**Background**

Makers of airbags and other technical textiles sew long, curved double seams through stacked panels. On ordinary machines an operator steers every seam by hand and the machine stands idle during loading. They need a large-field CNC sewing cell: a twin-needle lockstitch head that turns to follow the seam, with the fabric held in exchangeable templates. We build special sewing machinery and expect to sell 20 cells a year.

**Goals**

- Two panels side by side per load, each with seams anywhere within 1,250 x 600 mm; up to 5 kg of fabric in all.
- Two parallel rows, 4 mm apart.
- 2,500 stitches a minute, with stitches up to 10 mm long.
- Stacks 1 to 8 mm thick.
- Curves down to 80 mm radius without slowing down.
- The operator reloads while the other load is sewn. The exchange takes 20 s at most.
- Loading height 700 to 950 mm.

**Constraints**

- Floor space 5.0 x 4.0 m over everything that sticks out. The control cabinet stands apart.
- The frames must enter through a door 2.5 m wide, in sections if need be.
- At most 2.5 t, on a plain shop floor without a foundation.
- Supply: 400 V three-phase, 5 kW, and compressed air at 6 bar. The shop's air is full of lint.
- Hands must be kept from moving parts on every side, to EN ISO 12100 and EN ISO 13849-1. Loading must not stop the sewing.
- Parts and labour below EUR 130,000 a cell.
- No money for casting patterns or moulds. Two fitters assemble each cell.

The designer's answer:

**What the seam asks of the axes**

At 2,500 stitches of 10 mm the seam runs at 2,500 x 10 / 60 = 417 mm/s. On an 80 mm radius that means 0.417² / 0.08 = 2.2 m/s² and 0.417 / 0.08 = 5.2 rad/s, or 300 deg/s of head turn. I rate both seam axes at 560 mm/s, the head turn at 600 deg/s and the needles at 2,800 a minute.

The hook's beak passes the needle at 0.1 mm. Head and hook must therefore keep their places to each other better than anything else in the cell.

**Who moves, cloth or head**

| Question | Options | Decision |
|---|---|---|
| Long axis | Template moves both ways: 2,500 of panels plus 2,500 of travel fills 5.0 m before any guard. Separate carriages above and below: two drives must agree within the hook gap. One C-frame carries head and hook. | C-frame along x, template across it |
| Needles in moving cloth | Stop for each stitch: 10 mm in 12 ms needs 4 x 0.01 / 0.012² = 278 m/s², or 78 kN on 280 kg. Swing the needles with the cloth. | Swinging needles |
| Long drive | Ball screw: 40 mm diameter (root 36) over 3.5 m is limited to about 1.5 x 10⁸ x 36 / 3,500² = 440 rpm; a 20 mm lead needs 1,250. Rack and pinion. | Rack |
| Pushing out the sewn template, 960 mm | One stroke: 600 mm more feed travel and a cell over 4.0 m deep. Three strokes, taking new holes each time. | Three strokes |
| Frame | Cast bed: a pattern for 20 a year, and heavy. Welded tube. | Welded tube |

**C-frame and long axis**

The C-frame is a 200 mm wide box with 8 mm sides and 5 mm folded webs. Its throat is 930 mm deep from the needles. It rides on two size 25 rails 960 mm apart. The module 2 rack sits on the inner face of the front beam with its teeth down, where lint does not settle on them.

The moved mass is about 280 kg (estimate), so the curve takes 280 x 2.2 = 620 N. The 2 kW servo gives 6.4 Nm x 5 / 0.025 m = 1,280 N, rated at 1,200 N after losses.

**Two spindles in one line**

Head and hook carrier turn on equal stacks, one upside down: a hollow spindle in two 6008 bearings, a 20:1 hypoid gearbox and a 750 W servo. The motor gives 2.4 x 20 = 48 Nm, rated at 40 Nm.

The bearings are 55 mm apart and the upper one is 367 mm above the needle plate. Play of 0.01 mm at the lower bearing becomes 0.01 x 367 / 55 = 0.07 mm at the needle. The lock nut therefore draws the inner rings together until the play is gone.

Two 10 mm braces tie the head's shelf to its slide. I estimate its lowest mode at 122 Hz, against 47 stitches a second.

The head lifts only between two positions, so a 50 mm air cylinder is enough and cheaper than a servo axis. It gives 1,963 mm² x 0.6 = 1,180 N for about 45 kg. The 75 mm stroke carries the feet over the lid bars, which stand 54 mm above the sewing plane with an 8 mm stack.

**Needles that travel with the cloth**

During half a turn the cloth moves 5 mm at a 10 mm stitch. A double eccentric with 0.9 mm of throw works a 46 mm lever, and the needles swing 2 x 0.9 x 121 / 46 = 4.7 mm at the plate. The rock shaft is 16 mm thick; I estimate its mode at 184 Hz, clear of twice the stitch rate.

Two feet alternate, so one always holds the cloth. The needle holder's nose is 14 mm wide, narrower than the lid's 22 mm slot, which it comes down to over 10 mm of cloth.

Each needle has its own upright hook. The hooks are 46 mm apart, and bevel gears drive them at twice needle speed.

**Feed, templates and exchange**

Each end of the template has a 25 x 20 ball screw and a 750 W servo: 2.4 x 2π x 0.9 / 0.02 = 680 N a side. Template and slides, about 120 kg (estimate), need 260 N in all.

The template is 3,400 x 930 mm. Its 1 mm stainless floor is bonded under all bars, so that it works as the tension flange when the template is lifted by its ends.

The changer lifts the loaded template 120 mm, and the feed then pushes the sewn one out beneath it. Two belt units share one cross shaft, so a single servo keeps both ends level along the travel. Each lift gives 1,057 N for half of about 85 kg. Twin pins in bronze bushes carry that weight, so the small gripper cylinder takes no side load.

**Materials and processes for 20 a year**

| Pieces | Material | Process and what it asks |
|---|---|---|
| Base and changer frame | S235 tube | Sawn and welded; rail and rack pads ground after welding |
| C-frame | S235 | Laser-cut, folded and welded; seats ground afterwards |
| Lift slide, spindle shelves, head front and rear walls | 6061-T6 | Milled from plate |
| Spindles, foot cams | 42CrMo4 | Turned; seats ground |
| Rods, rocking frame | Phosphor bronze | Milled from bar |
| Needle plate | O1 | Laser-cut from ground stock, cover ledges milled, hardened |
| Template bars, guard frames | 6063-T6 profile | Sawn and jig-drilled; screws run into the cores |
| Lids | Phenolic laminate, 4 mm | Routed slots that match those in the bonded floor, so a new seam layout needs a new template |
| Gear case, belt cover | PA12 | Powder-sintered, no mould |

Rails, rack, gearboxes, screws, servos, cylinders and hooks are bought.

**Leads to parts that turn**

Cables reach the C-frame through a 160 x 50 energy chain. Those for the turning head and hooks then pass slip rings and the 20 mm spindle bores, so turning does not twist them. Pilot check valves hold the head and the lifted template when air fails.

**Building and servicing it**

1. Weld the frames, straighten the base, grind its pads, and bolt the two frames together.
2. Fit rails, rack and C-frame, then the support table, lift and spindles.
3. Shim the hook's bracket into line with the head, then ream and dowel it.
4. Fit the bench-built hook carrier and head, then feed, changer and loading table.
5. Add templates, guard and cables.

Two covers lift out of the needle plate for the bobbins. The changer's drive belt comes off through the gap in a shaft coupling.

**Verdict on the brief**

- Seam field: met. Between lid bars and hinges, less 42 mm a side for the feet, each half leaves about 1,420 x 680 mm.
- Rows 4 mm apart: met.
- Speed and stitch: drives sized for 2,800 a minute and 12 mm; seam quality to be tested.
- Stacks: met on clearance, 1 to 10 mm. Seams in thick stacks are to be tested, since the needles stand in them for more than the half turn in which they travel with the cloth. Lid hinges and foot bars are reset by hand for each thickness, which saves a powered adjustment.
- Curves: met on drive ratings; 80 mm takes 300 of 600 deg/s and 620 of 1,200 N. Met in the templates too: the holding foot's toe is 10 mm wide and reaches 28 mm ahead of the needles, so on an 80 mm curve its outer corner runs √(28² + 85²) - 80 = 9.5 mm off the seam. It would strike the edge of a 16 mm slot below about 125 mm radius; the slots are 22 mm wide and leave it 1.5 mm. Where a straight runs into such a curve, the head's turn must jump from 0 to 300 deg/s; its lag there, which eats into that 1.5 mm, is still to be worked out from the head's inertia.
- Fabric load of 5 kg: met on lift force; template sag to be tested. The deck's ramped rim lets a sagging floor ride up.
- Exchange: about 12 s from strokes and speeds, without ramps; to be tested.
- Reloading during sewing: missed on safety. The controls allow it, since the light curtain stops only the changer and the feed's forward strokes. But while sewing near a template's rear edge, the feed arms reach about 340 mm into the loading place, 5 mm beside the template there, and nothing covers them. They need a cover before release. Its supports have to pass between feed and changer, where the lowered grippers leave 10 mm above the feed slides, and are still to be worked out.
- Loading height: met, 823 mm. The hook's stack hangs below it and ends 165 mm above the floor.
- Floor space: met, 4,358 x 3,607 mm over door handles and stop button, with the doors shut. One open door makes the length about 5.2 m; whether its swing may pass the 5.0 m is to be asked of the buyer.
- Door: met; the frames are 1,510 and 1,750 mm wide.
- Mass: about 2,090 kg on 16 levelling feet; to be weighed.
- Supply: 400 V and 6 bar met. The servos add up to 6.9 kW, so the 5 kW draw is to be tested.
- Guarding: missed at the curtain, at the feed arms and below guards and doors. Guards and doors end at 2,200 mm, because the C-frame's back runs 60 mm from the rear guard's outer face. By EN ISO 13857 moving parts up to 1,800 mm high may stand right behind guards of that height, and the sewing unit's end at about 1,670 mm, but for a cable; guards of 1,685 mm could be reached over. The corner panels rise to the lamp bar at 2,100 mm, since above panels of 1,247 mm an arm could pass beside the curtain. The curtain stands 228 mm ahead of the template's front edge, while a hand at 2 m/s covers 280 mm in the changer's 0.14 s stop. That distance is too short as built: before release the curtain must stand further out, or the changer stop sooner, as worked out to EN ISO 13855 with the response times of curtain and controller added to the 0.14 s, and with the reach over its top edge at 1,570 mm and under its lower edge at 590 mm. Slots stay open below the guards, 75 mm high under the frames' low tubes, and below the doors, 85 mm under the tie tubes and 35 mm over them. EN ISO 13857 asks 850 mm behind such slots, and moving parts come within 400 mm, so skirts must close them. The model doesn't have these changes yet: it still shows the curtain too close, the feed arms uncovered and guards and doors without skirts. The risk assessment to EN ISO 12100 and the performance levels to EN ISO 13849-1 aren't shown, and must be worked out for each safety function.
- Lint: wipers on the rail blocks, sealed bearings; to be tested.
- Patterns and moulds: met, no made piece needs one. Assembly by two fitters: to be tested.
- Cost: not costed; parts and labour have to be added up against the EUR 130,000 before release. Welded tube, sawn profile, the air lift and the single changer servo serve it.

The hook's shelf has no braces; its stiffness at full speed is to be tested.

design.py (build123d, millimetres) builds the pieces and their assembly, and ends with product, the parts list, where each made piece names the folder of its shop programs. Its other words: bodies: what moves as one, the first standing still; joins: how the copies of a body hold; joints: a tree, each at 0 in the pose drawn; stops: copies that meet at the end of a range; loops: pins that close a linkage; couples: gears, screws, belts and cables; followers: pushed along until they touch; springs: their two ends; cables: drawn only; order: each copy with the way it comes from, and how far; show: about six seconds of the product at work; yearly: how many are made in a year; spec: the ratings, loads, sizes and flows of such a product; drives: what moves each axis; tools: tool points with their payload; tolerances: datums, sizes and fits that matter, by piece. Part 1 of 7:

FILE: design.py
"""Large-field CNC sewing cell: a travelling C-frame with a rotating twin-needle head, template feed and template changer."""

import functools
import math
from collections import defaultdict, namedtuple
from contextlib import contextmanager

from build123d import *


# x runs along the table from its middle, y from the rear face of the guard toward the operator.
HALF_LENGTH, DEPTH, HEIGHT = 2138, 3495, 2200
SEWING_Z, NEEDLE_Y, PARK_X = 822, 1310, -1600

PLAY, FINE_PLAY = 0.05, 0.03  # of a running fit, and of one that guides the needles, taken off the shaft
FLAT, FLAT_L = 0.4, 8  # on a shaft, under a set screw
SEAT_FIT, JOURNAL_FIT, PEG_FIT = 0.01, 0.01, 0.08  # interference of a bearing in its seat (N7), on its shaft (k5), and of a plastic part that is pushed on

# Slotted aluminium profile, series 40 with slot 8
P, SLOT_DEPTH, LIP, CORE = 40, 12.25, 4.5, 6.8
TO_CORE = P - SLOT_DEPTH  # grip of a screw whose head lies on the floor of a slot

# Guard
GUARD_Z, DOOR_Z, DOOR_GAP = 85, 200, 4
GUARD_H, DOOR_H, INNER_X = HEIGHT - GUARD_Z, HEIGHT - DOOR_Z, HALF_LENGTH - P
PANEL_W = (2 * HALF_LENGTH - 7 * P) / 4
REAR_POSTS_X = [k * (PANEL_W + P) for k in (-1, 0, 1)]
LOCK_POST_Y, HINGE_POST_Y, FRONT_Y = 1.5 * P + PANEL_W, 2000, 3300
DOOR_W, WIDE_PANEL_W = HINGE_POST_Y - LOCK_POST_Y - P - 2 * DOOR_GAP, FRONT_Y - HINGE_POST_Y - P / 2
PANE, PANE_BITE, GROOVE_W, GASKET_SQUEEZE, PANEL_SCREWS = 4, 10, 8, 0.5, (-300, 300)  # the groove is as deep as a slot, which leaves the pane room to grow
TIE_Z, HINGES_Z, HANDLE_Z, LATCH_Z, HANDLE_SPAN = 1995, (360, 2040), 1075, 955, 140
LAMP_Z, LAMP_L = 2100, 1530

# Steel tubes: width, height, wall, corner radius
TUBE_120, TUBE_120x100, TUBE_120x80 = (120, 120, 6, 12), (120, 100, 5, 10), (120, 80, 5, 10)
TUBE_100, TUBE_80x100, TUBE_80, TUBE_60 = (100, 100, 5, 10), (80, 100, 4, 8), (80, 80, 4, 8), (60, 60, 4, 8)

# Base
BASE_X, BASE_REAR, BASE_FRONT = INNER_X - 60, 100, 1060  # centre lines of its tubes
BASE_Y = (BASE_REAR + BASE_FRONT) / 2
LOW_Z, LOW_TOP, TOP_Z, BASE_TOP = 125, 175, 435, 495
BAYS_X = (-1040, 0, 1040)
FOOT_Z, FOOT_PLATE, FOOT_STEM = 55, 20, 100
PAD, X_RAIL_L, STOP_X, STOP_T = 10, 3640, 1850, 20
MODULE, PINION_TEETH, RACK_TEETH, RACK_W, RACK_PITCH_Z = 2, 25, 572, 24, 452
PINION_W, PINION_HUB_D, PINION_HUB_L, PINION_BORE, PINION_BACKLASH = 20, 38, 10, 22, 0.1
KEY_W, KEY_TOP, KEYWAY_TOP = 6, 13.5, 13.8  # DIN 6885 key 6 x 6 on the gearbox's shaft
RACK_Y = BASE_FRONT - 60 - PAD - RACK_W / 2
PINION_Z = RACK_PITCH_Z - MODULE * PINION_TEETH / 2
TRAY_Y, TRAY_W, TRAY_H, TRAY_L, TRAY_T = 720, 230, 50, 2050, 2
INLET_X, BOX_Y, JUNCTION_Y, AIR_UNIT_X = -2069, 380, 1850, -1850  # terminal boxes and air unit
CHAIN_W, CHAIN_H, CHAIN_R, CHAIN_BEND_X = 160, 50, 125, 200

# Support table
TABLE_BEAM_Y, TABLE_POST_X, SHEET_T, SHEET_L, SHEET_REAR, SHEET_FRONT = 1005, 2032, 3, 3640, 470, 1130
TABLE_TOP = SEWING_Z - SHEET_T
TABLE_RIBS_X = range(-1500, 1501, 600)
SHEET_HOLE_POSITION = 0.7  # sheet and beam are drilled with the same full-length jig

# Profile rails: rail width and height, block width, length and height over the rail's seat, block holes across and along
Guide = namedtuple("Guide", "w h block_w block_l top across along")
SIZE_25, SIZE_20, RAIL_PITCH = Guide(23, 22, 48, 84, 40, 35, 35), Guide(20, 17.5, 44, 77, 30, 32, 36), 60

# Servos: flange, length, pilot, bolt circle, shaft diameter and length
Servo = namedtuple("Servo", "flange length pilot circle shaft reach")
SERVO_2000, SERVO_750, SERVO_400 = Servo(130, 190, 110, 145, 22, 45), Servo(80, 135, 70, 90, 19, 35), Servo(60, 105, 50, 70, 14, 32)
SOCKET = 46  # from the rear end
HUB_Z, HUB_WALL, SLIT = (8, 22), 13, 1  # the clamping hub of a gearbox's input, from the motor's flange
X_RATIO, TURN_RATIO, CHANGER_RATIO, FEED_LEAD = 5, 20, 15, 20

# C-frame, in y and z
CARRIAGE_Z, CARRIAGE_T, CARRIAGE_W, CARRIAGE_REAR, CARRIAGE_FRONT, BLOCK_X = BASE_TOP + PAD + SIZE_25.top, 18, 400, 50, 1130, 140
C_W, C_SIDE, C_WEB, C_FOOT = 200, 8, 5, CARRIAGE_Z + CARRIAGE_T
ARM_FRONT, ARM_LOW, ARM_TOP, LOWER_ARM_TOP = 1100, 1200, 1430, 685
C_BACK = [(60, C_FOOT), (60, 1120), (430, ARM_TOP), (ARM_FRONT, ARM_TOP)]
C_THROAT = [(ARM_FRONT, ARM_LOW), (640, ARM_LOW), (380, 1010), (380, 790), (450, LOWER_ARM_TOP), (CARRIAGE_FRONT, LOWER_ARM_TOP)]
C_CABLE_HOLES, CONDUIT_AT, SHIM_T, SEAT_STOCK = ((1030, 1330), (1060, 620), (200, 660)), (165, 850), 2, 0.5  # seats of guides and spindles are ground after welding
NOSE_T, NOSE_TOP, LIFT, LIFT_RAIL_X, LIFT_BLOCKS_Z, LIFT_CYLINDER_Y, YOKE_Z = 20, 1560, 75, 75, (1330, 1470), 1050, 1643

# Spindle stack, along its axis from the face of the flange
FLANGE_D, FLANGE_T, FLANGE_CIRCLE, SPINDLE_BORE, SPINDLE_L = 130, 10, 110, 20, 320
SPINDLE_BEARINGS, SHELF_Z, SHELF_T, RING_PLATE_Z, BACK_Y, BACK_T = (22, 77), 100, 20, 320, -145, 15
PILOT_D, PILOT_L, HOUSING_PILOT_D, HOUSING_PILOT_L, PILOT_PLAY, DOWEL_ANGLE = 50, 3, 80, 5, 0.02, 22.5
GEARBOX_Z, HYPOID_OFFSET, HYPOID_FACE = SHELF_Z + SHELF_T, 32, 75
SHELF_X, BRACE_T, BRACE_Z, BRACE_HEEL, BRACE_FRONT = 70, 10, (20, 200), 20, 35  # a brace on each side of the head's shelf

# Head, from the needle axis on the sewing plane with the head down
HEAD_W, HEAD_LOW, HEAD_ROOF, HEAD_TOP, HEAD_FACE, WALL_T, HEAD_SIDE = 100, 105, 271, 283, 16, 14, 6
WALLS_Y, SHAFT_Z, CRANK_R, ROD_L = (-74, -193), 210, 18, 48
CRANK_Y, TAKE_UP_Y, NEEDLE_ROD_Y, FEED_ROD_Y, LEVER_T, ROD_T = -44, -33, -19.95, -113, 10, 9.9  # a rod's small end turns on a shoulder of 10
MAIN_SHAFT_Y, MAIN_SHAFT_L, CAM_KEY_Y, CAM_KEY_W, CAM_KEY_L, CAM_KEY_FLOOR, CAM_KEYWAY_TOP = -135.5, 193, -53, 5, 22, 4.5, 9.8  # DIN 6885 key 5 x 5
ROCK_X, ROCK_Z, ROCK_ARM, BUSH_L, COLLAR_L, END_FLOAT = -17, 121, 46, 16, 12, 0.02
ROCK_D, BUSH_D, ROCK_HUB_D, COUNTERWEIGHT_R = 16, 20, 28, 32
# Needle feed: the eccentric stands square to its rod at both dead centres, so the needles go with the cloth while they are in it.
# Its full throw swings them 5 and suits the longest stitch.
STITCH, FEED_THROW, FEED_PHASE, ECCENTRIC_D, SLEEVE_D = 12, 0.9, 18, 25, 35
ECCENTRIC, ROCK_PIN = (FEED_THROW * math.cos(math.radians(FEED_PHASE)), SHAFT_Z + FEED_THROW * math.sin(math.radians(FEED_PHASE))), (ROCK_X + ROCK_ARM, ROCK_Z)
LOWER_LUG, UPPER_LUG = (112, 130), (200, 218)
FEET_X, CAMS_Y, CAM_L, CAM_THROW, FINGER_Z, DOG_Z, FOOT_BAR_Z = (14, 36), (-53.5, -61.5), 8.5, 3.5, 250, 150, 47
# Each foot stands on the cloth for half a turn, and its cam takes it off just as the other lands. Without cloth a buffer stops it over the plate.
SOLE_LOW, FOOT_LIFT, FOOT_BUFFER_L, TAPPET_W, TAPPET_H, TAPPET_L = 0.5, 4, 12, 7, 11.5, 14
SPINE, FOOT_BAR_TOP, SPRING_WIRE, SPRING_FREE = 6.8, FINGER_Z + 5, 1.2, 66
LINK_PIVOT, LINK_L, LEVER_L, LEVER_EYE = (-18, 250), 30, 41, (73, 33)  # highest 75 degrees after the needles, and gives 105 of thread for the loop
FEED_ROD_L, HEAD_FLANGE_Z = math.dist(ECCENTRIC, ROCK_PIN), SEWING_Z + LIFT + HEAD_TOP
GAUGE, NEEDLE_TIP, NEEDLE_L, HOLDER_Z = 4, 18, 42, 52  # needle system 134-35
HOLDER_NOSE_W, HOLDER_NOSE_H = 14, 8
NEEDLE_MOTOR_X, HEAD_CABLE_HOLE, LEADS_HOLE = 105, (-150, 135), (-36, 165)
OILER_Y, OILER_Z = -25, 228
SPOOLS_Y, SPOOL_Z, SPOOL_X, SPOOL_T, CONE_L = (120, 215), 235, 18, 4, 115

# Hook carrier
CARRIER_Z, CARRIER_T, DECK_D, DECK_T = -172, 12, 224, 4
HOOK_Y, HOOK_TOP, HOOK_H, SADDLE_Z, SADDLE_H, HOOK_WALL_Y, HOOK_DRIVE_Z, HOOK_MOTOR_X = 23, -8, 17, -47, 30, 51, -100, 67.5
LOOP_ANGLE = 23  # of the crank past its bottom, where the needles have risen 2 and the beaks take their loops
BEVEL_TEETH, KNIFE_X, KNIFE_STROKE, KNIFE_BEVEL, KNIFE_EDGE, KNIFE_BACK, PRESSURE_X = (30, 15), -42, 15, 35, -9.5, -22, -13.5
SADDLE_W, GEAR_CASE_T, DECK_RAMP, DECK_RAMP_ANGLE = 44, 3, 2.5, 30
PLATE_X, WINDOW_X, WINDOW_Y, LEDGE, BOBBIN_COVER_T, BOBBIN_TOP = 34, 28, 13.5, 2, 2, -6
BOBBIN_COVER = (-WINDOW_X - LEDGE, WINDOW_X + LEDGE, HOOK_Y - WINDOW_Y - LEDGE, HOOK_Y + WINDOW_Y + 4 + LEDGE)
BOARD_W, BOARD_H, BOARD_T, BOARD_HOLES = 64, 44, 1.6, [(x, y) for x in (-27, 27) for y in (-17, 17)]

# Changer frame, centre lines of its tubes
SIDE_X, LOW_SIDE_X, UPPER_Z, FRAME_TOP, FLANGE_Y = INNER_X - 30, INNER_X - 50, 525, 555, 1550
STUB_Y, REAR_RAIL_Y, FRONT_RAIL_Y, LOW_FRONT_Y, STUB_X, REAR_RAIL_X = 1650, 1710, FRONT_Y - 30, 3050, 1540, 1620
REAR_LEGS_X, STRUTS_X, SIDE_LEGS_Y = (-1580, -340, 340, 1580), (-1680, -560, 560, 1680), (STUB_Y, 2050, FRONT_RAIL_Y)
STRUT_RUN = FRONT_RAIL_Y - 16 - LOW_FRONT_Y, UPPER_Z - 30 - LOW_TOP
STRUT_LEAN = -math.degrees(math.atan2(*STRUT_RUN))

# Loading table
STRINGER_Y, SHORT_RIBS_X, SHORT_RIB_L = 1790, (-1020, -190, 190, 1020), 210
RIBS_X, RIB_Z, TABLE_REAR, TABLE_FRONT, TABLE_X, TABLE_T = (-1480, -560, 560, 1480), 770, 1500, 3280, 1560, 3
TRACK_Z, TRACK_L, ROLLER_D, ROLLER_PITCH = RIB_Z + P / 2 + TABLE_T, 1720, 28, 66

# Templates, from the middle of the rear edge
TEMPLATE_Z, TEMPLATES_Y, TEMPLATE_D, TEMPLATE_X, NOTCH_X, NOTCH_Y = SEWING_Z + 1, (1350, 2310), 930, 1700, 1570, 90
FLOOR_T, CLOTH, THICKEST_CLOTH, LID_T, SEAM_SLOT = 1, 1, 10, 4, 22  # the holding foot's toe needs 19 on a curve of 80
FRAME_Z, LID_Z = FLOOR_T + P / 2, FLOOR_T + CLOTH
LID_HINGES_X, LID_HINGE_Y, LID_HINGE_Z, LID_HANDLE_X = (260, 800, 1350), 50, 14, 980
# A gas spring lies in the gap at each side of a lid. Shut, they are just past centre
LID_OPEN, LID_GAP, HINGE_SCREWS = 66, 26, (-54, 54)
GAS_FOOT, GAS_HEAD, GAS_PISTON = (LID_HINGE_Y + 120, FRAME_Z), (LID_HINGE_Y + 440, LID_Z + LID_T + P / 2), 150
COUPLING_HOLES, LUG_Z, LUG_PINS = (215, 420, 625, 830), 76, 50
INDEX_X, INDEX_Y = 1520, TEMPLATE_D - P / 2  # where pins hold the template at the loading place
LID_INNER, LID_OUTER, LID_REAR, LID_STEP, LID_FRONT = P / 2 + LID_GAP, TEMPLATE_X - P - LID_GAP, 47, NOTCH_Y + P + 7, TEMPLATE_D - P - 3
LID = [(LID_INNER, LID_REAR), (NOTCH_X - P - 2, LID_REAR), (NOTCH_X - P - 2, LID_STEP), (LID_OUTER, LID_STEP), (LID_OUTER, LID_FRONT), (LID_INNER, LID_FRONT)]
# Each slot: where it starts, how far it runs straight along y, and the radius and angle of its curl.
# It runs out beyond both ends of its seam, for the holding foot, whose toe is 28 ahead of the needles.
RUN_OUT = 24
SLOTS = [(260, 310, 250, -330, 28), (480, 310, 250, 330, 28), (760, 300, 170, -280, 42), (1010, 300, 240, 380, 22), (1290, 290, 230, -330, 28), (1510, 280, 110, -260, 20)]

# Template feed
FEED_BEAM_X, FEED_SCREW_X, FEED_Z, FEED_Y, FEED_RANGE = 1730, 1660, FRAME_TOP + P, 2720, (-870, 360)
FEED_BEARINGS_Y, FEED_MOTOR_Y, FEED_NUT_Y, ARM_X, ARM_REAR = (1695, 3040), 3135, 2630, 1735, 1930
FEED_REAR, FEED_BLOCKS, FEED_PLATE_END, STOP_L, STOP_H, STOP_SUNK = 1630, 60, 100, 50, 50, 13
DAMPER_L, DAMPER_STROKE = 30, 14  # at both ends of feed and changer
SCREW_D, NUT_D, NUT_CIRCLE, SUPPORT_T, SUPPORT_BORE, SUPPORT_CIRCLE = 25, 40, 51, 16, 40, 50  # nut to DIN 69051, support units of size 15
CLAMP_STROKE, CLAMP_SLEEVE, DATUM_SHIM, COUPLING_T, INDEX_STROKE = 15, 22, 1, 10, 15
FEED_RAIL = [FEED_Y + travel + way * (DAMPER_STROKE + FEED_BLOCKS + SIZE_20.block_l / 2) for travel, way in zip(FEED_RANGE, (-1, 1))]
FEED_TOP = FRAME_TOP + 2 * P + SIZE_20.top

# Changer
UNIT_X, UNIT_Z, UNIT_PULLEYS_Y, UNIT_BEAM, CHEEK_T = 1950, 715, (1650, 3210), (1700, 3160), 15
CHEEK_BACK, CHEEK_FORE, CHEEK_TOP, CHEEK_LOW = 55, 70, 53, FRAME_TOP + 8 - UNIT_Z
CHEEK_FLOAT = 0.3  # behind each bearing, so that the cheeks seat on the beam and not on the rings
UNIT_BELT_X, UNIT_RAIL_X, CHANGER_Y, COLUMN_X, COLUMN_TOP, CHANGER_LIFT, GRIP = 1972, 1930, 2340, 1992, 1150, 120, 20
GUIDED_T, GUIDED_L, PIN_BODY, PIN_FACE, OVERTRAVEL = 70, 46 + CHANGER_LIFT, 14, TEMPLATE_X + 93, 3
PIN_GUIDE_X, PIN_GUIDE_L, PIN_D, PIN_NOSE, PIN_L = TEMPLATE_X + 14, 50, 16, 17, 72
DAMPER_X, DAMPER_BLOCK_L, EAR = 34, 44, 12  # from the inner face of the beam
CHANGER_BLOCKS, CHANGER_PLACES = 39, [y + TEMPLATE_D / 2 - CHANGER_Y for y in TEMPLATES_Y]
CHANGER_RANGE = CHANGER_PLACES[0] - OVERTRAVEL, CHANGER_PLACES[1] + OVERTRAVEL
CHANGER_RAIL = [CHANGER_Y + travel + way * (DAMPER_STROKE + CHANGER_BLOCKS + SIZE_20.block_l / 2) for travel, way in zip(CHANGER_RANGE, (-1, 1))]
DROP_X, DROP_Y, DROP_Z, PEDESTAL_X, CROSS_SHAFT_X = 403, 1615, 414.5, 460, 1855
DROP_CIRCLE, TAKE_UP, SHAFT_GAP, PEDESTAL_SCREWS = 84, 8, 10, (-50, 10)  # the gearbox shifts to tension the drop belt, which comes off through the gap in a coupling
SMALL_CHAIN_W, SMALL_CHAIN_H, SMALL_CHAIN_R, FEED_CHAIN_R, CHANGER_CHAIN_X, FEED_CHAIN_X, FEED_CHAIN_Y = 46, 25, 75, 40, 2065, 1830, 2900

# Toothed pulleys: teeth, pitch, belt width
Pulley = namedtuple("Pulley", "teeth pitch width")
AT10, HTD_44, HTD_28 = Pulley(28, 10, 25), Pulley(44, 5, 20), Pulley(28, 5, 12)

CHANGER_PLATE_Z, BELT_TOP, TENSIONER_L, TENSIONER_GAP = UNIT_Z + P + SIZE_20.top, 46.6, 50, 12

# Side covers and loading side
COVER_X, COVER_TOP, SKIRT_LOW, CROSS_BAR_Y, MAST_TOP, COVER_T = 1770, 1245, 1040, 2420, 1790, 2
GRID_Z, SENSOR_BOX_X, RISER_DUCT_Y = 1140, 700, 2250
CURTAIN_Z, CURTAIN_X, BUTTON_SHELF_Z, BUTTON_SHELF_T = (585, 1575), 1800, 765, 4

# ISO metric: pitch, clearance hole, socket head, button head and its height, countersunk head, key
METRIC = {2.5: (0.45, 2.9, 4.5, 4.7, 1.3, 5.5, 2), 3: (0.5, 3.4, 5.5, 5.7, 1.65, 6.72, 2.5), 4: (0.7, 4.5, 7, 7.6, 2.2, 8.96, 3), 5: (0.8, 5.5, 8.5, 9.5, 2.75, 11.2, 4),
          6: (1, 6.6, 10, 10.5, 3.3, 13.44, 5), 8: (1.25, 9, 13, 14, 4.4, 17.92, 6), 10: (1.5, 11, 16, 17.5, 5.5, 22.4, 8), 16: (2, 17.5, 24, 0, 0, 0, 14)}
COARSE_HOLE = {4: 4.8, 5: 5.8}  # ISO 273 coarse, for long rows of screws
# Ball bearings: bore, outside, width
BEARINGS = {608: (8, 22, 7), 688: (8, 16, 5), 6000: (10, 26, 8), 6002: (15, 32, 9), 6004: (20, 42, 12), 6008: (40, 68, 15), 6800: (10, 19, 5), 6806: (30, 42, 7), 6807: (35, 47, 7)}

S235, DC01, GALVANISED, STAINLESS, C45 = "mild steel S235", "steel DC01", "galvanised steel DX51D", "stainless steel 304", "steel C45"
AL_PLATE, AL_PROFILE, AL_SHEET, BRONZE, TOOL_STEEL = "aluminium 6061-T6", "aluminium 6063-T6", "aluminium 5052-H32", "phosphor bronze", "tool steel O1"
SHAFT_STEEL, TOUGH_STEEL, AL_STRONG = "hardened shaft steel", "alloy steel 42CrMo4", "aluminium 7075-T6"
GREY, BLACK, SILVER, STEEL, PLASTIC = "#d9dce1 paint", "black anodised aluminium", "aluminium", "steel", "black plastic"

EX, EY, EZ = Vector(1, 0, 0), Vector(0, 1, 0), Vector(0, 0, 1)
SIDES, HAND = (1, -1), {1: "Right", -1: "Left"}
UPWARD, DOWNWARD = (Align.CENTER, Align.CENTER, Align.MIN), (Align.CENTER, Align.CENTER, Align.MAX)
CUT = Mode.SUBTRACT


# ---------------------------------------------------------------- Parts list and hole series
# A screw is placed once, in the layout below; its clearance hole, counterbore and thread follow in the pieces that it joins.
# So do the holes of a dowel, the flat under a set screw and the keyway in a hub.

Drilling = namedtuple("Drilling", "kind d at way depth")
PIECES, HOLES = {}, defaultdict(list)


def listed(name, entry):
    PIECES[name] = entry

    def with_screw_holes(shape):
        @functools.cache
        @functools.wraps(shape)
        def finished():
            if not HOLES[name]:
                return shape()
            series = defaultdict(list)
            for hole in HOLES[name]:
                series[hole.kind, hole.d, hole.depth].append(Plane(hole.at, x_dir=EZ if hole.kind in ("flat", "keyway") else None, z_dir=hole.way))
            blank = shape()
            with BuildPart() as part:
                add(blank, clean=False)
                for (kind, d, depth), places in series.items():
                    with Locations(*places):
                        if kind == "countersink":
                            Cone(d / 2, 0, d / 2, align=UPWARD, mode=CUT)
                        elif kind in ("flat", "keyway"):
                            Box(d if kind == "flat" else 2 * LEVER_T, d, depth, align=UPWARD, mode=CUT)
                        else:
                            Cylinder(d / 2, depth, align=UPWARD, mode=CUT)
            return part.part

        finished.piece, finished.blank = name, shape
        return finished

    return with_screw_holes


def made(name, material, finish):
    return listed(name, {"folder": name.lower().replace(" ", "_").replace("-", "_"), "material": material, "finish": finish})


def bought(name, sold_as, finish=STEEL, grams=None, **more):
    return listed(name, {"bought": sold_as, "finish": finish, **({"grams": grams} if grams else {}), **more})


def male(d, z0, z1, pitch=None):
    return [{"male": True, "d": d, "pitch": pitch or METRIC[d][0], "from": [0, 0, z0], "to": [0, 0, z1]}]


def female(d, z0, z1, pitch=None):
    return [{"male": False, "d": d, "pitch": pitch or METRIC[d][0], "from": [0, 0, z0], "to": [0, 0, z1]}]


def polar(r, degrees):
    return r * math.cos(math.radians(degrees)), r * math.sin(math.radians(degrees))


def circle_of(diameter, count=4, start=45):
    return [polar(diameter / 2, start + k * 360 / count) for k in range(count)]


def from_stock(part, **stock):
    part.stock = stock
    return part


# ---------------------------------------------------------------- Families of shapes
# Bars lie along z about their middle, plates in xy about the middle of their thickness.


def outline(points, radius=0, inside=0):
    """A polygon with rounded corners; a third number in a point is that corner's own radius, and inside is that of hollow corners."""
    corners = [Vector(*p[:2]) for p in points]
    turns = [(b - a).cross(c - b).Z for a, b, c in zip(corners[-1:] + corners, corners, corners[1:] + corners[:1])]
    area = sum(a.cross(b).Z for a, b in zip(corners, corners[1:] + corners[:1]))
    with BuildSketch() as sketch:
        Polygon(*[p[:2] for p in points], align=None)
        for p, turn in zip(points, turns):
            if r := p[2] if len(p) > 2 else inside if inside and turn * area < 0 else radius:
                fillet(sketch.vertices().sort_by_distance((p[0], p[1], 0))[0], r)
    return sketch.sketch


def box_of(x0, x1, y0, y1):
    return [(x0, y0), (x1, y0), (x1, y1), (x0, y1)]


def long_hole(x, y, d, shift):
    """The outline of a hole that lets its screw shift both ways along y."""
    return [(*p, d / 2 - 0.05) for p in box_of(x - d / 2, x + d / 2, y - shift - d / 2, y + shift + d / 2)]


def plate(points, t, radius=3, holes=(), windows=(), inside=0):
    """holes: x, y and diameter; windows: outlines."""
    shape, cuts = outline(points, radius, inside), [outline(w, radius) for w in windows]
    with BuildPart() as part:
        with BuildSketch():
            add(shape)
            for cut in cuts:
                add(cut, mode=CUT)
            for x, y, d in holes:
                with Locations((x, y)):
                    Circle(d / 2, mode=CUT)
        extrude(amount=t / 2, both=True)
    return part.part


def panel(w, h, t, radius=3, holes=()):
    return plate(box_of(-w / 2, w / 2, -h / 2, h / 2), t, radius, holes)


def seat_of(number):
    return round(BEARINGS[number][1] - SEAT_FIT, 2)


def with_seat(blank, x, y, number, side):
    """A bearing's seat in the top (side = 1) or the underside of a plate, with a shoulder for its outer ring."""
    _, outside, width = BEARINGS[number]
    with BuildPart() as part:
        add(blank)
        with Locations(Plane((x, y, side * blank.bounding_box().max.Z), z_dir=side * EZ)):
            CounterBoreHole(outside / 2 - 2, seat_of(number) / 2, width)
    return part.part


def with_recess(blank, d, depth, side):
    """An H7 recess about the origin for a pilot, in the top (side = 1) or the underside of a plate."""
    with BuildPart() as part:
        add(blank)
        with Locations(Plane((0, 0, side * blank.bounding_box().max.Z), z_dir=side * EZ)):
            Cylinder(d / 2, depth + 0.5, rotation=(0, 0, -90), align=DOWNWARD, mode=CUT)
    return part.part


def link(eyes, t, waist):
    """Eyes (x, y, outside, bore) joined one to the next by a shank."""
    with BuildPart() as part:
        with BuildSketch() as sketch:
            for a, b in zip(eyes, eyes[1:]):
                with Locations(((a[0] + b[0]) / 2, (a[1] + b[1]) / 2)):
                    Rectangle(math.dist(a[:2], b[:2]), waist, rotation=math.degrees(math.atan2(b[1] - a[1], b[0] - a[0])))
            for x, y, outside, bore in eyes:
                with Locations((x, y)):
                    Circle(outside / 2)
            fillet([v for v in sketch.vertices() if sum(e.geom_type == GeomType.LINE for e in sketch.edges() if v in e.vertices()) == 1], 3.5)
            for x, y, outside, bore in eyes:
                if bore:
                    with Locations((x, y)):
                        Circle(bore / 2, mode=CUT)
        extrude(amount=t / 2, both=True)
    return part.part


def turned(*steps, bore=0, lead_in=0.5):
    """A round piece from steps (diameter, z from, z to); bore: one diameter, or steps likewise."""
    inside = bore if isinstance(bore, list) else [(bore, steps[0][1], steps[-1][2])]
    ring = [(d / 2, z) for d, *ends in steps for z in ends] + [(d / 2, z) for d, *ends in inside for z in ends][::-1]
    with BuildPart() as part:
        with BuildSketch(Plane.XZ) as sketch:
            Polygon(*ring, align=None)
            if lead_in:
                chamfer([v for v in sketch.vertices() if v.X > 0.1 and min(abs(v.Y - steps[0][1]), abs(v.Y - steps[-1][2])) < 0.01], lead_in)
        revolve(axis=Axis.Z)
    return from_stock(part.part, steps=steps, bore=inside, lead_in=lead_in)


def shaft(d, length):
    return turned((d, -length / 2, length / 2))


def bar(d, length):
    with BuildPart() as part:
        Cylinder(d / 2, length)
    return from_stock(part.part, section={"type": "round", "d": d})


def flat_bar(w, h, length):
    with BuildPart() as part:
        Box(w, h, length)
    return from_stock(part.part, section={"type": "rect", "w": w, "h": h})


def tube(size, length, start=0, end=0):
    """Hollow section to EN 10219; start and end are the mitres, which turn about y."""
    w, h, wall, r = size
    with BuildPart() as part:
        with BuildSketch():
            RectangleRounded(w, h, r)
            RectangleRounded(w - 2 * wall, h - 2 * wall, r - wall, mode=CUT)
        extrude(amount=length / 2 + w, both=True)
        for way, mitre, keep in ((-1, start, Keep.TOP), (1, end, Keep.BOTTOM)):
            split(bisect_by=Plane((0, 0, way * length / 2), z_dir=(-math.tan(math.radians(mitre)), 0, 1)), keep=keep)
    return from_stock(part.part, section={"type": "box", "w": w, "h": h, "wall": wall, "r": r}, length=length, mitres=(start, end))


@functools.cache
def profile_section(nx, ny, glazed):
    """nx by ny cells of 40. A glazed one has a groove for the pane toward +x and a closed face toward -y."""
    slot = [(20.5, -4), (15.5, -4), (15.5, -10), (11.15, -10), (7.75, -6.6), (7.75, 6.6), (11.15, 10), (15.5, 10), (15.5, 4), (20.5, 4)]
    chamber = [(17.8, -10), (11.15, -10), (7.75, -6.6), (7.75, 6.6), (11.15, 10), (17.8, 10)]
    web = [(20.5, -14), (15.15, -14), (7.75, -6.6), (7.75, 6.6), (15.15, 14), (20.5, 14)]
    with BuildSketch() as sketch:
        RectangleRounded(nx * P, ny * P, 3)
        for i in range(nx):
            for j in range(ny):
                with Locations(((i - (nx - 1) / 2) * P, (j - (ny - 1) / 2) * P)):
                    Circle(CORE / 2, mode=CUT)
                    open_side = {0: i == nx - 1, 90: j == ny - 1, 180: i == 0, 270: j == 0}
                    for angle, outside in open_side.items():
                        if glazed and angle == 0:
                            Polygon(*box_of(P / 2 - SLOT_DEPTH, 21, -GROOVE_W / 2, GROOVE_W / 2), align=None, mode=CUT)
                        elif outside:
                            Polygon(*(chamber if glazed and angle == 270 else slot), rotation=angle, align=None, mode=CUT)
                        else:
                            Polygon(*web, rotation=angle, align=None, mode=CUT)
        with GridLocations(nx * P - 10, ny * P - 10, 2, 2):
            RectangleRounded(5.5, 5.5, 1, mode=CUT)
    return sketch.sketch


def profile(length, nx=1, ny=1, glazed=False):
    section = profile_section(nx, ny, glazed)
    with BuildPart() as part:
        extrude(section, amount=length / 2, both=True)
    return from_stock(part.part, profile=section)


def bends_of(path, t, radius):
    """For each corner of a sheet's middle line: where its bend starts, its middle, where it ends, its centre and its angle."""
    bends, r = [], radius + t / 2
    for a, b, c in zip(*([Vector(p) for p in path[k:]] for k in range(3))):
        u, v = (b - a).normalized(), (c - b).normalized()
        angle = math.atan2(u.cross(v).Z, u.dot(v))
        start, end = b - u * r * math.tan(abs(angle) / 2), b + v * r * math.tan(abs(angle) / 2)
        centre = start + EZ.cross(u) * math.copysign(r, angle)
        bends.append((start, centre + (b - centre).normalized() * r, end, centre, math.degrees(angle)))
    return bends


def folded(path, t, length, radius=None, cuts=()):
    """Sheet folded along z to a middle line in xy; cuts: a plane, and a sketch that is cut through the flange in that plane."""
    radius, ends = radius or t, [Vector(p) for p in (path[0], path[1], path[-2], path[-1])]
    with BuildPart() as part:
        with BuildSketch():
            with BuildLine():
                tips = []
                for side in (t / 2, -t / 2):
                    last = first = ends[0] + EZ.cross(ends[1] - ends[0]).normalized() * side
                    for *arc, centre, angle in bends_of(path, t, radius):
                        arc = [p + (centre - p).normalized() * side * math.copysign(1, angle) for p in arc]
                        Line(last, arc[0])
                        ThreePointArc(*arc)
                        last = arc[2]
                    tips.append((first, ends[3] + EZ.cross(ends[3] - ends[2]).normalized() * side))
                    Line(last, tips[-1][1])
                for a, b in zip(*tips):
                    Line(a, b)
            make_face()
        extrude(amount=length / 2, both=True)
        for plane, sketch in cuts:
            extrude(plane * sketch, amount=t, both=True, mode=CUT)
    return from_stock(part.part, path=path, t=t, radius=radius)


def spots(points, d, length=0, rotation=0):
    """Round holes, or slots of that length."""
    with BuildSketch() as sketch:
        with Locations(*points):
            SlotOverall(length, d, rotation=rotation) if length else Circle(d / 2)
    return sketch.sketch


def blocks(*boxes, rounds=(), edge=0):
    """A bought unit's outside, from boxes (x0, x1, y0, y1, z0, z1) and cylinders along z (x, y, diameter, z0, z1); a negative diameter is a bore."""
    with BuildPart() as part:
        for k, (x0, x1, y0, y1, z0, z1) in enumerate(boxes):
            with Locations(((x0 + x1) / 2, (y0 + y1) / 2, z0)):
                Box(x1 - x0, y1 - y0, z1 - z0, align=UPWARD)
            if edge and k == 0:
                fillet(part.edges().filter_by(Axis.Z), edge)
        for x, y, d, z0, z1 in rounds:
            with Locations((x, y, z0)):
                Cylinder(abs(d) / 2, z1 - z0, align=UPWARD, mode=Mode.ADD if d > 0 else CUT)
    return part.part


def tooth_flank(module, teeth, backlash):
    """Radius and half angle along an involute flank of 20 degrees, from root to tip."""
    pitch, pressure = module * teeth / 2, math.radians(20)
    base, involute = pitch * math.cos(pressure), lambda a: math.tan(a) - a
    half = (math.pi * module / 2 - backlash) / (2 * pitch) + involute(pressure)
    radii = [pitch + module * k for k in (-1.25, -0.75, -0.4, 0, 0.5, 1)]
    return [(r, math.degrees(half - involute(math.acos(min(base / r, 1))))) for r in radii]


def gear_section(module, teeth, backlash, scale=1):
    flank = tooth_flank(module, teeth, backlash)
    tooth = [(r, -a) for r, a in flank] + flank[::-1]
    with BuildSketch() as sketch:
        Polygon(*[polar(r * scale, a + k * 360 / teeth) for k in range(teeth) for r, a in tooth], align=None)
    return sketch.sketch


def bevel_gear(teeth, mate, bore, hub_d, hub_l):
    """Module 1, with the apex of its pitch cone at the origin and its hub toward +z."""
    cone, back = math.atan2(teeth, mate), mate / 2
    face = 1 - 5 / math.hypot(teeth / 2, mate / 2)
    flank = [(r - teeth / math.cos(cone) / 2, a / math.cos(cone)) for r, a in tooth_flank(1, teeth / math.cos(cone), 0.12)[::2] + tooth_flank(1, teeth / math.cos(cone), 0.12)[-1:]]
    on_back_cone = lambda h: (teeth / 2 + h * math.cos(cone), back - h * math.sin(cone))
    root_r, root_z = on_back_cone(-1.25)
    with BuildPart() as part:
        with BuildSketch(Plane.XZ):
            Polygon((bore / 2, root_z * face), (root_r * face, root_z * face), (root_r, root_z), (root_r, root_z + 1), (hub_d / 2, root_z + 1), (hub_d / 2, back + hub_l), (bore / 2, back + hub_l), align=None)
        revolve(axis=Axis.Z)
        side = [(-1.6, flank[0][1]), *flank[1:]]
        heel = [Vector(on_back_cone(h)[0], way * on_back_cone(h)[0] * math.radians(a), on_back_cone(h)[1]) for way, run in ((-1, side), (1, side[::-1])) for h, a in run]
        tooth = Solid.make_loft([Wire.make_polygon([p * k for p in heel]) for k in (face, 1)], ruled=True)
        with PolarLocations(0, teeth):
            add(tooth)
    return part.part


def tip_radius(size):
    return round(size.teeth * size.pitch / math.tau - size.pitch / 10, 2)


def pulley(size, bore, hub=0):
    """Flanged, about the middle of its belt, with a hub toward +z."""
    r, w = tip_radius(size), size.width + 2
    with BuildPart() as part:
        with BuildSketch():
            Circle(r)
            with PolarLocations(r, size.teeth):
                Rectangle(0.6 * size.pitch, 0.45 * size.pitch, mode=CUT)
        extrude(amount=w / 2, both=True)
        with Locations((0, 0, w / 2 + 0.5), (0, 0, -w / 2 - 0.5)):
            Cylinder(r + 3, 1)
        if hub:
            Cylinder(bore / 2 + 7, w / 2 + 1 + hub, align=UPWARD)
        Cylinder(bore / 2, 2 * (w + hub), mode=CUT)
    return part.part


def input_hub(size, *behind):
    """A gearbox's input, slit toward +x where it clamps the motor's shaft; behind: further steps, as for a turned piece."""
    d, (start, end) = size.shaft + 2 * HUB_WALL, HUB_Z
    with BuildPart() as part:
        add(turned((d, start, end), *behind, bore=[(size.shaft, start, size.reach + 2), (0, size.reach + 2, behind[-1][2])]))
        with Locations((d / 2, 0, start)):
            Box(d, SLIT, end + SLIT - start, align=UPWARD, mode=CUT)
        with Locations((d / 2, 0, end)):
            Box(d, d, SLIT, align=UPWARD, mode=CUT)
    return part.part


def with_clamping_bush(size, bore):
    """A pulley with a conical clamping bush toward +z: its flange and six screw heads."""
    face = size.width / 2 + 2
    with BuildPart() as part:
        add(pulley(size, bore))
        add(turned((bore + 28, face - 1, face + 5), bore=bore))
        with Locations((0, 0, face + 5)), PolarLocations(bore / 2 + 8, 6):
            Cylinder(4.25, 5, align=UPWARD)
        with BuildSketch(Plane.XY.offset(face + 10)), PolarLocations(bore / 2 + 8, 6):
            RegularPolygon(2, 6, major_radius=False)
        extrude(amount=-3, mode=CUT)
    return part.part


def belt(size, span):
    """Closed over two equal pulleys, at the origin and at span along x; its teeth are left off"""
    r = tip_radius(size) + 0.02
    with BuildPart() as part:
        with BuildSketch():
            with Locations((span / 2, 0)):
                SlotCenterToCenter(span, 2 * r + 0.6 * size.pitch)
                SlotCenterToCenter(span, 2 * r, mode=CUT)
        extrude(amount=size.width / 2, both=True)
    return part.part


def rail_section(size, play=0.0):
    w, h = size.w / 2 + play, size.h
    half = [(w, -play), (w, 0.27 * h + play), (w - 3, 0.4 * h + play), (w - 3, 0.6 * h - play), (w, 0.73 * h - play), (w, h - 2 + play), (w - 2, h + play)]
    return half + [(-x, y) for x, y in half[::-1]]


def rail(size, length):
    """Along z, seated on y = 0."""
    with BuildPart() as part:
        with BuildSketch():
            Polygon(*rail_section(size), align=None)
        extrude(amount=length / 2, both=True)
    return part.part


def rail_block(size):
    with BuildPart() as part:
        with Locations((0, (size.top + 5) / 2)):
            Box(size.block_w, size.top - 5, size.block_l - 24)
            Box(size.block_w - 2, size.top - 7, size.block_l)  # end caps with their wipers
        with BuildSketch():
            Polygon(*rail_section(size, 0.03), align=None)
        extrude(amount=size.block_l, both=True, mode=CUT)
    return part.part


def bearing_ring(number, outer):
    bore, outside, width = BEARINGS[number]
    split_d = bore + 0.32 * (outside - bore)
    return turned((outside, 0, width), bore=split_d + 0.1, lead_in=0.3) if outer else turned((split_d, 0, width), bore=bore, lead_in=0)


def servo_case(size):
    """Flange face on z = 0, shaft toward +z, socket toward +y."""
    f = size.flange
    with BuildPart() as part:
        with BuildSketch():
            RectangleRounded(f, f, f / 16)
        extrude(amount=-f / 10)
        with BuildSketch():
            Rectangle(f, f)
            with PolarLocations(size.circle / 2 + f / 12, 4, 45):
                Circle(f / 5.5, mode=CUT)
        extrude(amount=30 - size.length)
        Cylinder(0.46 * f, size.length, align=DOWNWARD)  # encoder cap
        Cylinder(size.pilot / 2 - 0.02, 3, align=UPWARD)
        with Locations((0, f / 2, SOCKET - size.length)):
            Box(26, 24, 26)  # keyed socket for the hybrid cable: power and encoder
        Cylinder(size.shaft / 2 + 0.03, 2 * size.length - 20, mode=CUT)
        with Locations((0, 0, -18)):
            Cylinder(f / 4 + 0.5, size.length - 56, align=DOWNWARD, mode=CUT)
    return part.part


def servo_rotor(size):
    return turned((size.shaft, 10.1 - size.length, 39 - size.length), (size.flange / 2, 39 - size.length, -19), (size.shaft, -19, size.reach))


def energy_chain(width, height, radius, lower, upper, pitch):
    """Its bend lies about z at the origin; both runs go toward -x, the fixed one below."""
    wall, length = round(height / 8), lower + upper + math.pi * radius
    with BuildLine() as run:
        Line((-lower, -radius), (0, -radius))
        ThreePointArc((0, -radius), (radius, 0), (0, radius))
        Line((0, radius), (-upper, radius))
    path, count = run.wire(), round(length / pitch)
    places = [Location(path.position_at(u), (0, 0, math.degrees(math.atan2(path.tangent_at(u).Y, path.tangent_at(u).X)))) for u in [(k + 0.5) / count for k in range(1, count - 1)]]
    with BuildPart() as part:
        with BuildSketch(mode=Mode.PRIVATE) as band:
            Circle(radius + height / 2)
            Circle(radius - height / 2, mode=CUT)
            Rectangle(2 * radius + height, 2 * radius + height, align=(Align.MAX, Align.CENTER), mode=CUT)
            for y, reach in ((-radius, lower), (radius, upper)):
                Polygon(*box_of(-reach, 0, y - height / 2, y + height / 2), align=None)
            with Locations(*[p * Pos(pitch / 2, way * height / 2) for p in places for way in SIDES]):
                Rectangle(height / 4, height / 4, rotation=45, mode=CUT)
        for way in SIDES:
            extrude(Pos(0, 0, way * (width - wall) / 2) * band.sketch, amount=wall / 2, both=True)
        with BuildSketch():
            with Locations(*[p * Pos(0, way * (height / 2 - wall / 2 - 0.8)) for p in places for way in SIDES]):
                Rectangle(0.45 * pitch, wall - 1)
            for y, reach, way in ((-radius, lower, -1), (radius, upper, 1)):  # end brackets
                Polygon(*box_of(-reach, 30 - reach, *sorted((y + way * height / 2, y + way * (height / 2 - 6)))), align=None)
        extrude(amount=(width - wall) / 2, both=True)
    return part.part


def sizes_of(standard):
    kind, size = standard.split()
    return kind, *(float(v) for v in size[1:].split("x"))


@functools.cache
def make_screw(standard):
    """ISO 4762 socket head, 7380 button head, 10642 countersunk, 4017 hexagon head or 4026 set screw."""
    kind, d, length = sizes_of(standard)
    pitch, _, cap, button, crown, sunk, key = METRIC[d]
    tip, r = min(0.12 * d, 0.6), d / 2
    head, top = {"ISO4762": ([(r, 0), (cap / 2, 0), (cap / 2, 0.9 * d), (0.45 * cap, d)], d),
                 "ISO7380": ([(r, 0), (button / 2, 0), (button / 2, 0.15 * crown), (0.44 * button, 0.45 * crown), (0.22 * button, crown)], crown),
                 "ISO10642": ([(r, r - sunk / 2), (sunk / 2, 0)], 0), "ISO4017": ([(r, 0)], 0), "ISO4026": ([(r, 0)], 0)}[kind]
    with BuildPart() as part:
        with BuildSketch(Plane.XZ):
            Polygon((0, -length), (r - tip, -length), (r, tip - length), *head, (0, top), align=None)
        revolve(axis=Axis.Z)
        with BuildSketch(Plane.XY.offset(top)):
            RegularPolygon({"ISO4017": cap, "ISO4762": key, "ISO4026": r}.get(kind, 0.8 * key) / 2, 6, major_radius=False)
        extrude(amount=0.65 * d) if kind == "ISO4017" else extrude(amount=-0.4 * d, mode=CUT)
    return part.part


def make_dowel(standard):
    d, length = map(float, standard.split()[1].split("x"))
    return turned((d, 0, length), lead_in=0.6)


def cable_bush(hole_d, wall):
    return turned((hole_d + PEG_FIT, -wall, 0), (hole_d + 4, 0, 2), bore=round(0.8 * hole_d))


def with_eye(stem):
    """A thread eye on the end of a turned stem."""
    top = stem.bounding_box().max.Z
    with BuildPart() as part:
        add(stem)
        with Locations(Plane((0, 0, top + 2.5), z_dir=EX)):
            Cylinder(3.5, 1.6)
            Cylinder(2, 1.6, mode=CUT)
    return part.part


def hammer_nut(d):
    """For slot 8: the profile's face is z = 0, and the slot runs along x."""
    return blocks((-3.9, 3.9, -8.5, 8.5, -8, -4.5), rounds=[(0, 0, 7.8, -4.5, -2), (0, 0, -d, -9, 0)], edge=2)


# ---------------------------------------------------------------- Base and support table


@made("Base low rear tube", S235, GREY)
def make_base_low_rear_tube():
    return tube(TUBE_120x100, 2 * BASE_X, -45, 45)


@made("Base low front tube", S235, GREY)
def make_base_low_front_tube():
    return tube(TUBE_120x100, 2 * BASE_X, -45, 45)


@made("Base low right tube", S235, GREY)
def make_base_low_right_tube():
    return tube(TUBE_120x100, BASE_FRONT - BASE_REAR, -45, 45)


@made("Base low left tube", S235, GREY)
def make_base_low_left_tube():
    return tube(TUBE_120x100, BASE_FRONT - BASE_REAR, -45, 45)


@made("Base top rear tube", S235, GREY)
def make_base_top_rear_tube():
    return tube(TUBE_120, 2 * BASE_X, -45, 45)


@made("Base top front tube", S235, GREY)
def make_base_top_front_tube():
    return tube(TUBE_120, 2 * BASE_X, -45, 45)


@made("Base top right tube", S235, GREY)
def make_base_top_right_tube():
    return tube(TUBE_120, BASE_FRONT - BASE_REAR, -45, 45)


@made("Base top left tube", S235, GREY)
def make_base_top_left_tube():
    return tube(TUBE_120, BASE_FRONT - BASE_REAR, -45, 45)


@made("Base corner leg", S235, GREY)
def make_base_corner_leg():
    return tube(TUBE_120, TOP_Z - 60 - LOW_TOP)


@made("Base leg", S235, GREY)
def make_base_leg():
    return tube(TUBE_100, TOP_Z - 60 - LOW_TOP)


@made("Base cross tube", S235, GREY)
def make_base_cross_tube():
    return tube(TUBE_80x100, BASE_FRONT - BASE_REAR - 120)


@made("Base middle tube", S235, GREY)
def make_base_middle_tube():
    return tube(TUBE_80x100, BASE_FRONT - BASE_REAR - 120)


@made("Foot plate", S235, GREY)
def make_foot_plate():
    return panel(70, 70, FOOT_PLATE, 8)


@bought("Foot pad", "levelling foot M16 with lock nut, pad 100", PLASTIC, 170, material="PA6-GF30")
def make_foot_pad():
    return turned((100, 0, 12), (84, 12, 17), (40, 17, 22), bore=[(0, 0, 8), (16, 8, 22)], lead_in=1.5)


@bought("Foot spindle", "levelling foot M16 with lock nut, pad 100", "zinc steel", 160, threads=male(16, 34, FOOT_STEM))
def make_foot_spindle():
    return turned((16, 8, 22), (24, 22, 32), (16, 32, FOOT_STEM), lead_in=1.5)


@bought("Foot nut", "levelling foot M16 with lock nut, pad 100", "zinc steel", 18)
def make_foot_nut():
    with BuildPart() as part:
        with BuildSketch(Plane.XY.offset(FOOT_Z)):
            RegularPolygon(12, 6, major_radius=False)
            Circle(8, mode=CUT)
        extrude(amount=-8)
    return part.part


@bought("Rivet nut M8", "flush blind rivet nut M8, 11 x 21, for walls of 4 to 6.5", "zinc steel", 7, threads=female(8, -11, -21))
def make_rivet_nut_m8():
    return turned((11.05, -21, 0), bore=[(8, -21, -11), (8.6, -11, 0)], lead_in=0.3)  # its bulge behind the wall is left off


@bought("Earth lug", "ring terminal M5 for 6 mm2", "zinc steel", 2)
def make_earth_lug():
    return blocks((-5, 5, -5, 12, 0, 1), (-2.5, 2.5, 8, 18, 0, 5), edge=3)

@made("Rail pad", S235, "#b9ad94 paint")
def make_rail_pad():
    return flat_bar(60, PAD, X_RAIL_L + 40)


@made("Rack pad", S235, GREY)
def make_rack_pad():
    return flat_bar(PAD, 40, X_RAIL_L)


@made("Stop plate", S235, GREY)
def make_stop_plate():
    return panel(70, 85, STOP_T)


@bought("Buffer", "rubber buffer 50 x 25 with stud M8", "black rubber", 75, material="rubber", threads=male(8, 0, -10))
def make_buffer():
    return turned((8, -10, 0), (50, 0, 25))


@bought("X rail", "profile rail size 25, 3640 long", STEEL, 11700)
def make_x_rail():
    return rail(SIZE_25, X_RAIL_L)


@bought("Block 25", "ball runner block size 25 with wipers", STEEL, 510)
def make_block_25():
    return rail_block(SIZE_25)


@bought("Block 20", "ball runner block size 20 with wipers", STEEL, 300)
def make_block_20():
    return rail_block(SIZE_20)


@bought("Rack", "rack module 2, 24 x 24, hardened and ground", "zinc steel", 14500)
def make_rack():
    """Its pitch line lies on x, with a gap at the origin and the teeth toward -y. It is butted from two lengths, and drawn as one"""
    pitch, flank = math.pi * MODULE, math.tan(math.radians(20)) * MODULE
    teeth = [((k + 0.5) * pitch + way * (pitch / 4 + h * flank), h * MODULE) for k in range(-RACK_TEETH // 2, RACK_TEETH // 2) for way, h in ((-1, 1.25), (-1, -1), (1, -1), (1, 1.25))]
    with BuildPart() as part:
        with BuildSketch():
            Polygon(*teeth, (teeth[-1][0], RACK_W - MODULE), (teeth[0][0], RACK_W - MODULE), align=None)
        extrude(amount=RACK_W / 2, both=True)
    return part.part


@made("Cable tray", GALVANISED, "zinc steel")
def make_cable_tray():
    w, along = (TRAY_W - TRAY_T) / 2, range(-900, 901, 100)
    floor = Plane((0, TRAY_T / 2, 0), x_dir=EZ, z_dir=EY), spots([(z + 25 * (k % 2), 45 * k) for z in along for k in (-1, 0, 1)], 9, 50)
    walls = [(Plane((way * w, 30, 0), x_dir=EZ, z_dir=EX), spots([(z, 0) for z in along], 8, 32)) for way in SIDES]
    return folded([(-w, TRAY_H), (-w, TRAY_T / 2), (w, TRAY_T / 2), (w, TRAY_H)], TRAY_T, TRAY_L, cuts=[floor, *walls])


@bought("Main chain", "energy chain 160 x 50, radius 125", "#1c1d20 plastic", 5500, material="PA6-GF30")
def make_main_chain():
    return energy_chain(CHAIN_W, CHAIN_H, CHAIN_R, CHAIN_BEND_X + 35, CHAIN_BEND_X - PARK_X - 135, 67)


@bought("Connector box", "terminal box with plugs for 400 V 16 A, servos, 24 V and air", "#9da2a6 paint", 3500)
def make_connector_box():
    return blocks((-45, 45, -130, 130, 4, 130), (-45, 45, -155, 155, 0, 4), *[(-60, -45, y - 28, y + 28, 30, 110) for y in (-80, 0, 80)], edge=6)


@bought("Air unit", "filter regulator 6 bar with lockable cock and two-channel safety exhaust valve 24 V", "#b9bdc4 paint", 1500)
def make_air_unit():
    return blocks((-60, 60, -30, 30, 4, 120), (-75, 75, -30, 30, 0, 4), (10, 55, -22, 22, 120, 150), rounds=[(-30, 0, 40, 120, 165)], edge=5)


@made("Table post", S235, GREY)
def make_table_post():
    return tube(TUBE_120x80, TABLE_TOP - BASE_TOP - 14)


@made("Table post foot", S235, GREY)
def make_table_post_foot():
    return panel(120, 220, 10, 5)


@made("Table post cap", S235, GREY)
def make_table_post_cap():
    return panel(120, 80, 4, 10)


@made("Table beam", S235, GREY)
def make_table_beam():
    return tube(TUBE_120x80, 2 * (TABLE_POST_X - 62))


@made("Beam cheek", S235, GREY)
def make_beam_cheek():
    return panel(280, 104, 10)


@made("Table rib", S235, GREY)
def make_table_rib():
    return plate([(0, 0), (-440, 0), (-440, -10), (0, -60)], 8, 2)


@made("Support sheet", STAINLESS, "#cfc8b4 steel")
def make_support_sheet():
    return folded([(SHEET_REAR - 12, -16), (SHEET_REAR + 8, SHEET_T / 2), (SHEET_FRONT - 10, SHEET_T / 2), (SHEET_FRONT + 14, -4)], SHEET_T, SHEET_L, 8)  # the ramp at its front leads the template on


# ---------------------------------------------------------------- Carriage and C-frame


@made("Carriage plate", S235, GREY)
def make_carriage_plate():
    return plate(box_of(-CARRIAGE_W / 2, CARRIAGE_W / 2, CARRIAGE_REAR, CARRIAGE_FRONT), CARRIAGE_T, 10, holes=[(*CONDUIT_AT, 30)], windows=[box_of(-70, 70, 560, 800)])


@made("C-frame side", S235, GREY)
def make_c_frame_side():
    return plate([(*C_BACK[0], 0), *C_BACK[1:3], (*C_BACK[3], 0), (*C_THROAT[0], 0), *[(y, z, 90) for y, z in C_THROAT[1:3]], *C_THROAT[3:5], (*C_THROAT[5], 0), (CARRIAGE_FRONT, C_FOOT, 0)], C_SIDE, 30, holes=[(*at, 40) for at in C_CABLE_HOLES])


@bought("Cable bush 40", "cable bush for a hole of 40", PLASTIC, 5, material="PA6")
def make_cable_bush_40():
    return cable_bush(40, C_SIDE)


@made("C-frame back", S235, GREY)
def make_c_frame_back():
    return folded([(66, C_FOOT), (66, 1117), (432, ARM_TOP - 6), (ARM_FRONT, ARM_TOP - 6)], C_WEB, C_W - 2 * C_SIDE, 25)


@made("C-frame throat", S235, GREY)
def make_c_frame_throat():
    return folded([(ARM_FRONT, ARM_LOW + 6), (638, ARM_LOW + 6), (374, 1013), (374, 788), (447, LOWER_ARM_TOP - 6), (CARRIAGE_FRONT, LOWER_ARM_TOP - 6)], C_WEB, C_W - 2 * C_SIDE, 25)


@made("Upper nose plate", S235, GREY)
def make_upper_nose_plate():
    return plate(box_of(-C_W / 2, C_W / 2, ARM_LOW, NOSE_TOP), NOSE_T)


@made("Lower nose plate", S235, GREY)
def make_lower_nose_plate():
    return plate(box_of(-C_W / 2, C_W / 2, CARRIAGE_Z, LOWER_ARM_TOP), NOSE_T - SHIM_T)


@made("Hook shim", STAINLESS, STEEL)
def make_hook_shim():
    return panel(C_W, 94, SHIM_T)  # its thickness is chosen at assembly, to bring the two spindles in line


@made("Cylinder pad", S235, GREY)
def make_cylinder_pad():
    return panel(80, 80, 20)


@made("Drive bracket", AL_PLATE, SILVER)
def make_drive_bracket():
    return plate([(-60, -55), (60, -55), (60, 80), (160, 80), (160, CARRIAGE_Z - PINION_Z), (-160, CARRIAGE_Z - PINION_Z), (-160, 80), (-60, 80)], 15, 6, inside=10, holes=[(0, 0, 60)])


@made("Chain driver", AL_PLATE, SILVER)
def make_chain_driver():
    return flat_bar(30, CHAIN_W, CARRIAGE_Z - LOW_TOP - TRAY_T - 2 * CHAIN_R - CHAIN_H)


@made("Pinion", TOUGH_STEEL, "blackened steel")
def make_pinion():
    teeth = gear_section(MODULE, PINION_TEETH, PINION_BACKLASH)
    with BuildPart() as part:
        extrude(teeth, amount=PINION_W)
        add(turned((PINION_HUB_D, -PINION_HUB_L, 1)))
        Cylinder(PINION_BORE / 2, 60, mode=CUT)
        chamfer(part.edges().filter_by(GeomType.CIRCLE).group_by(Axis.Z)[0].sort_by(SortBy.RADIUS)[0], 0.5)
        Box(KEYWAY_TOP, KEY_W, 60, align=(Align.MIN, Align.CENTER, Align.CENTER), mode=CUT)
    return part.part


@bought("X gearbox", "right-angle planetary gearbox 5:1, size 90", SILVER, 4800)
def make_x_gearbox():
    return angle_gearbox()


@bought("X gearbox input", "right-angle planetary gearbox 5:1, size 90", STEEL, 500)
def make_x_gearbox_input():
    return input_hub(SERVO_2000, (34, HUB_Z[1], 88.8))


@bought("X gearbox output", "right-angle planetary gearbox 5:1, size 90", STEEL, 500)
def make_x_gearbox_output():
    return blocks((0, KEY_TOP, 0.01 - KEY_W / 2, KEY_W / 2 - 0.01, 20, 46), rounds=[(0, 0, PINION_BORE, -70, 48)])


def angle_gearbox():
    """Output toward +z from the face z = 0; the motor's face is x = -100."""
    with BuildPart() as part:
        Box(90, 90, 95, align=DOWNWARD)
        chamfer(part.edges().filter_by(Axis.Z), 5)
        Cylinder(29.98, 10, align=UPWARD)
        with Locations(Plane((-100, 0, -50), z_dir=EX)):
            Box(130, 130, 22, align=UPWARD)
            Cylinder(42, 56, align=UPWARD)
            Cylinder(55, 4, align=UPWARD, mode=CUT)
            Cylinder(SERVO_2000.shaft / 2 + HUB_WALL + 1, HUB_Z[1] + 1, align=UPWARD, mode=CUT)
            Cylinder(17.05, 89, align=UPWARD, mode=CUT)
        Cylinder(11.03, 140.2, mode=CUT)
    return part.part


@bought("Servo 2000 W", "AC servo motor 400 V 2 kW 6.4 Nm, absolute encoder", "black paint", 6500)
def make_servo_2000_w():
    return servo_case(SERVO_2000)


@bought("Servo 2000 W rotor", "AC servo motor 400 V 2 kW 6.4 Nm, absolute encoder", STEEL, 3000)
def make_servo_2000_w_rotor():
    return servo_rotor(SERVO_2000)


@bought("Servo 750 W", "AC servo motor 400 V 750 W 2.4 Nm, absolute encoder", "black paint", 2000)
def make_servo_750_w():
    return servo_case(SERVO_750)


@bought("Servo 750 W rotor", "AC servo motor 400 V 750 W 2.4 Nm, absolute encoder", STEEL, 900)
def make_servo_750_w_rotor():
    return servo_rotor(SERVO_750)


# ---------------------------------------------------------------- Changer frame


@made("Right tie tube", S235, GREY)
def make_right_tie_tube():
    return tube(TUBE_80, FLANGE_Y - 10 - BASE_FRONT - 60)


@made("Left tie tube", S235, GREY)
def make_left_tie_tube():
    return tube(TUBE_80, FLANGE_Y - 10 - BASE_FRONT - 60)


@made("Tie flange", S235, GREY)
def make_tie_flange():
    return panel(130, 110, 10)


@made("Frame flange", S235, GREY)
def make_frame_flange():
    return panel(130, 110, 10)


@made("Right low side tube", S235, GREY)
def make_right_low_side_tube():
    return tube(TUBE_100, FRONT_Y - FLANGE_Y - 14)


@made("Left low side tube", S235, GREY)
def make_left_low_side_tube():
    return tube(TUBE_100, FRONT_Y - FLANGE_Y - 14)


@made("Low tube cap", S235, GREY)
def make_low_tube_cap():
    return panel(100, 100, 4, 10)


@made("Low long tube", S235, GREY)
def make_low_long_tube():
    return tube(TUBE_100, 2 * LOW_SIDE_X - 100)


@made("Frame leg", S235, GREY)
def make_frame_leg():
    return tube(TUBE_60, UPPER_Z - 30 - LOW_TOP)


@made("Right side rail", S235, GREY)
def make_right_side_rail():
    return tube(TUBE_60, FRONT_RAIL_Y - STUB_Y, -45, 45)


@made("Left side rail", S235, GREY)
def make_left_side_rail():
    return tube(TUBE_60, FRONT_RAIL_Y - STUB_Y, -45, 45)


@made("Right stub rail", S235, GREY)
def make_right_stub_rail():
    return tube(TUBE_60, SIDE_X - STUB_X, -45, 0)
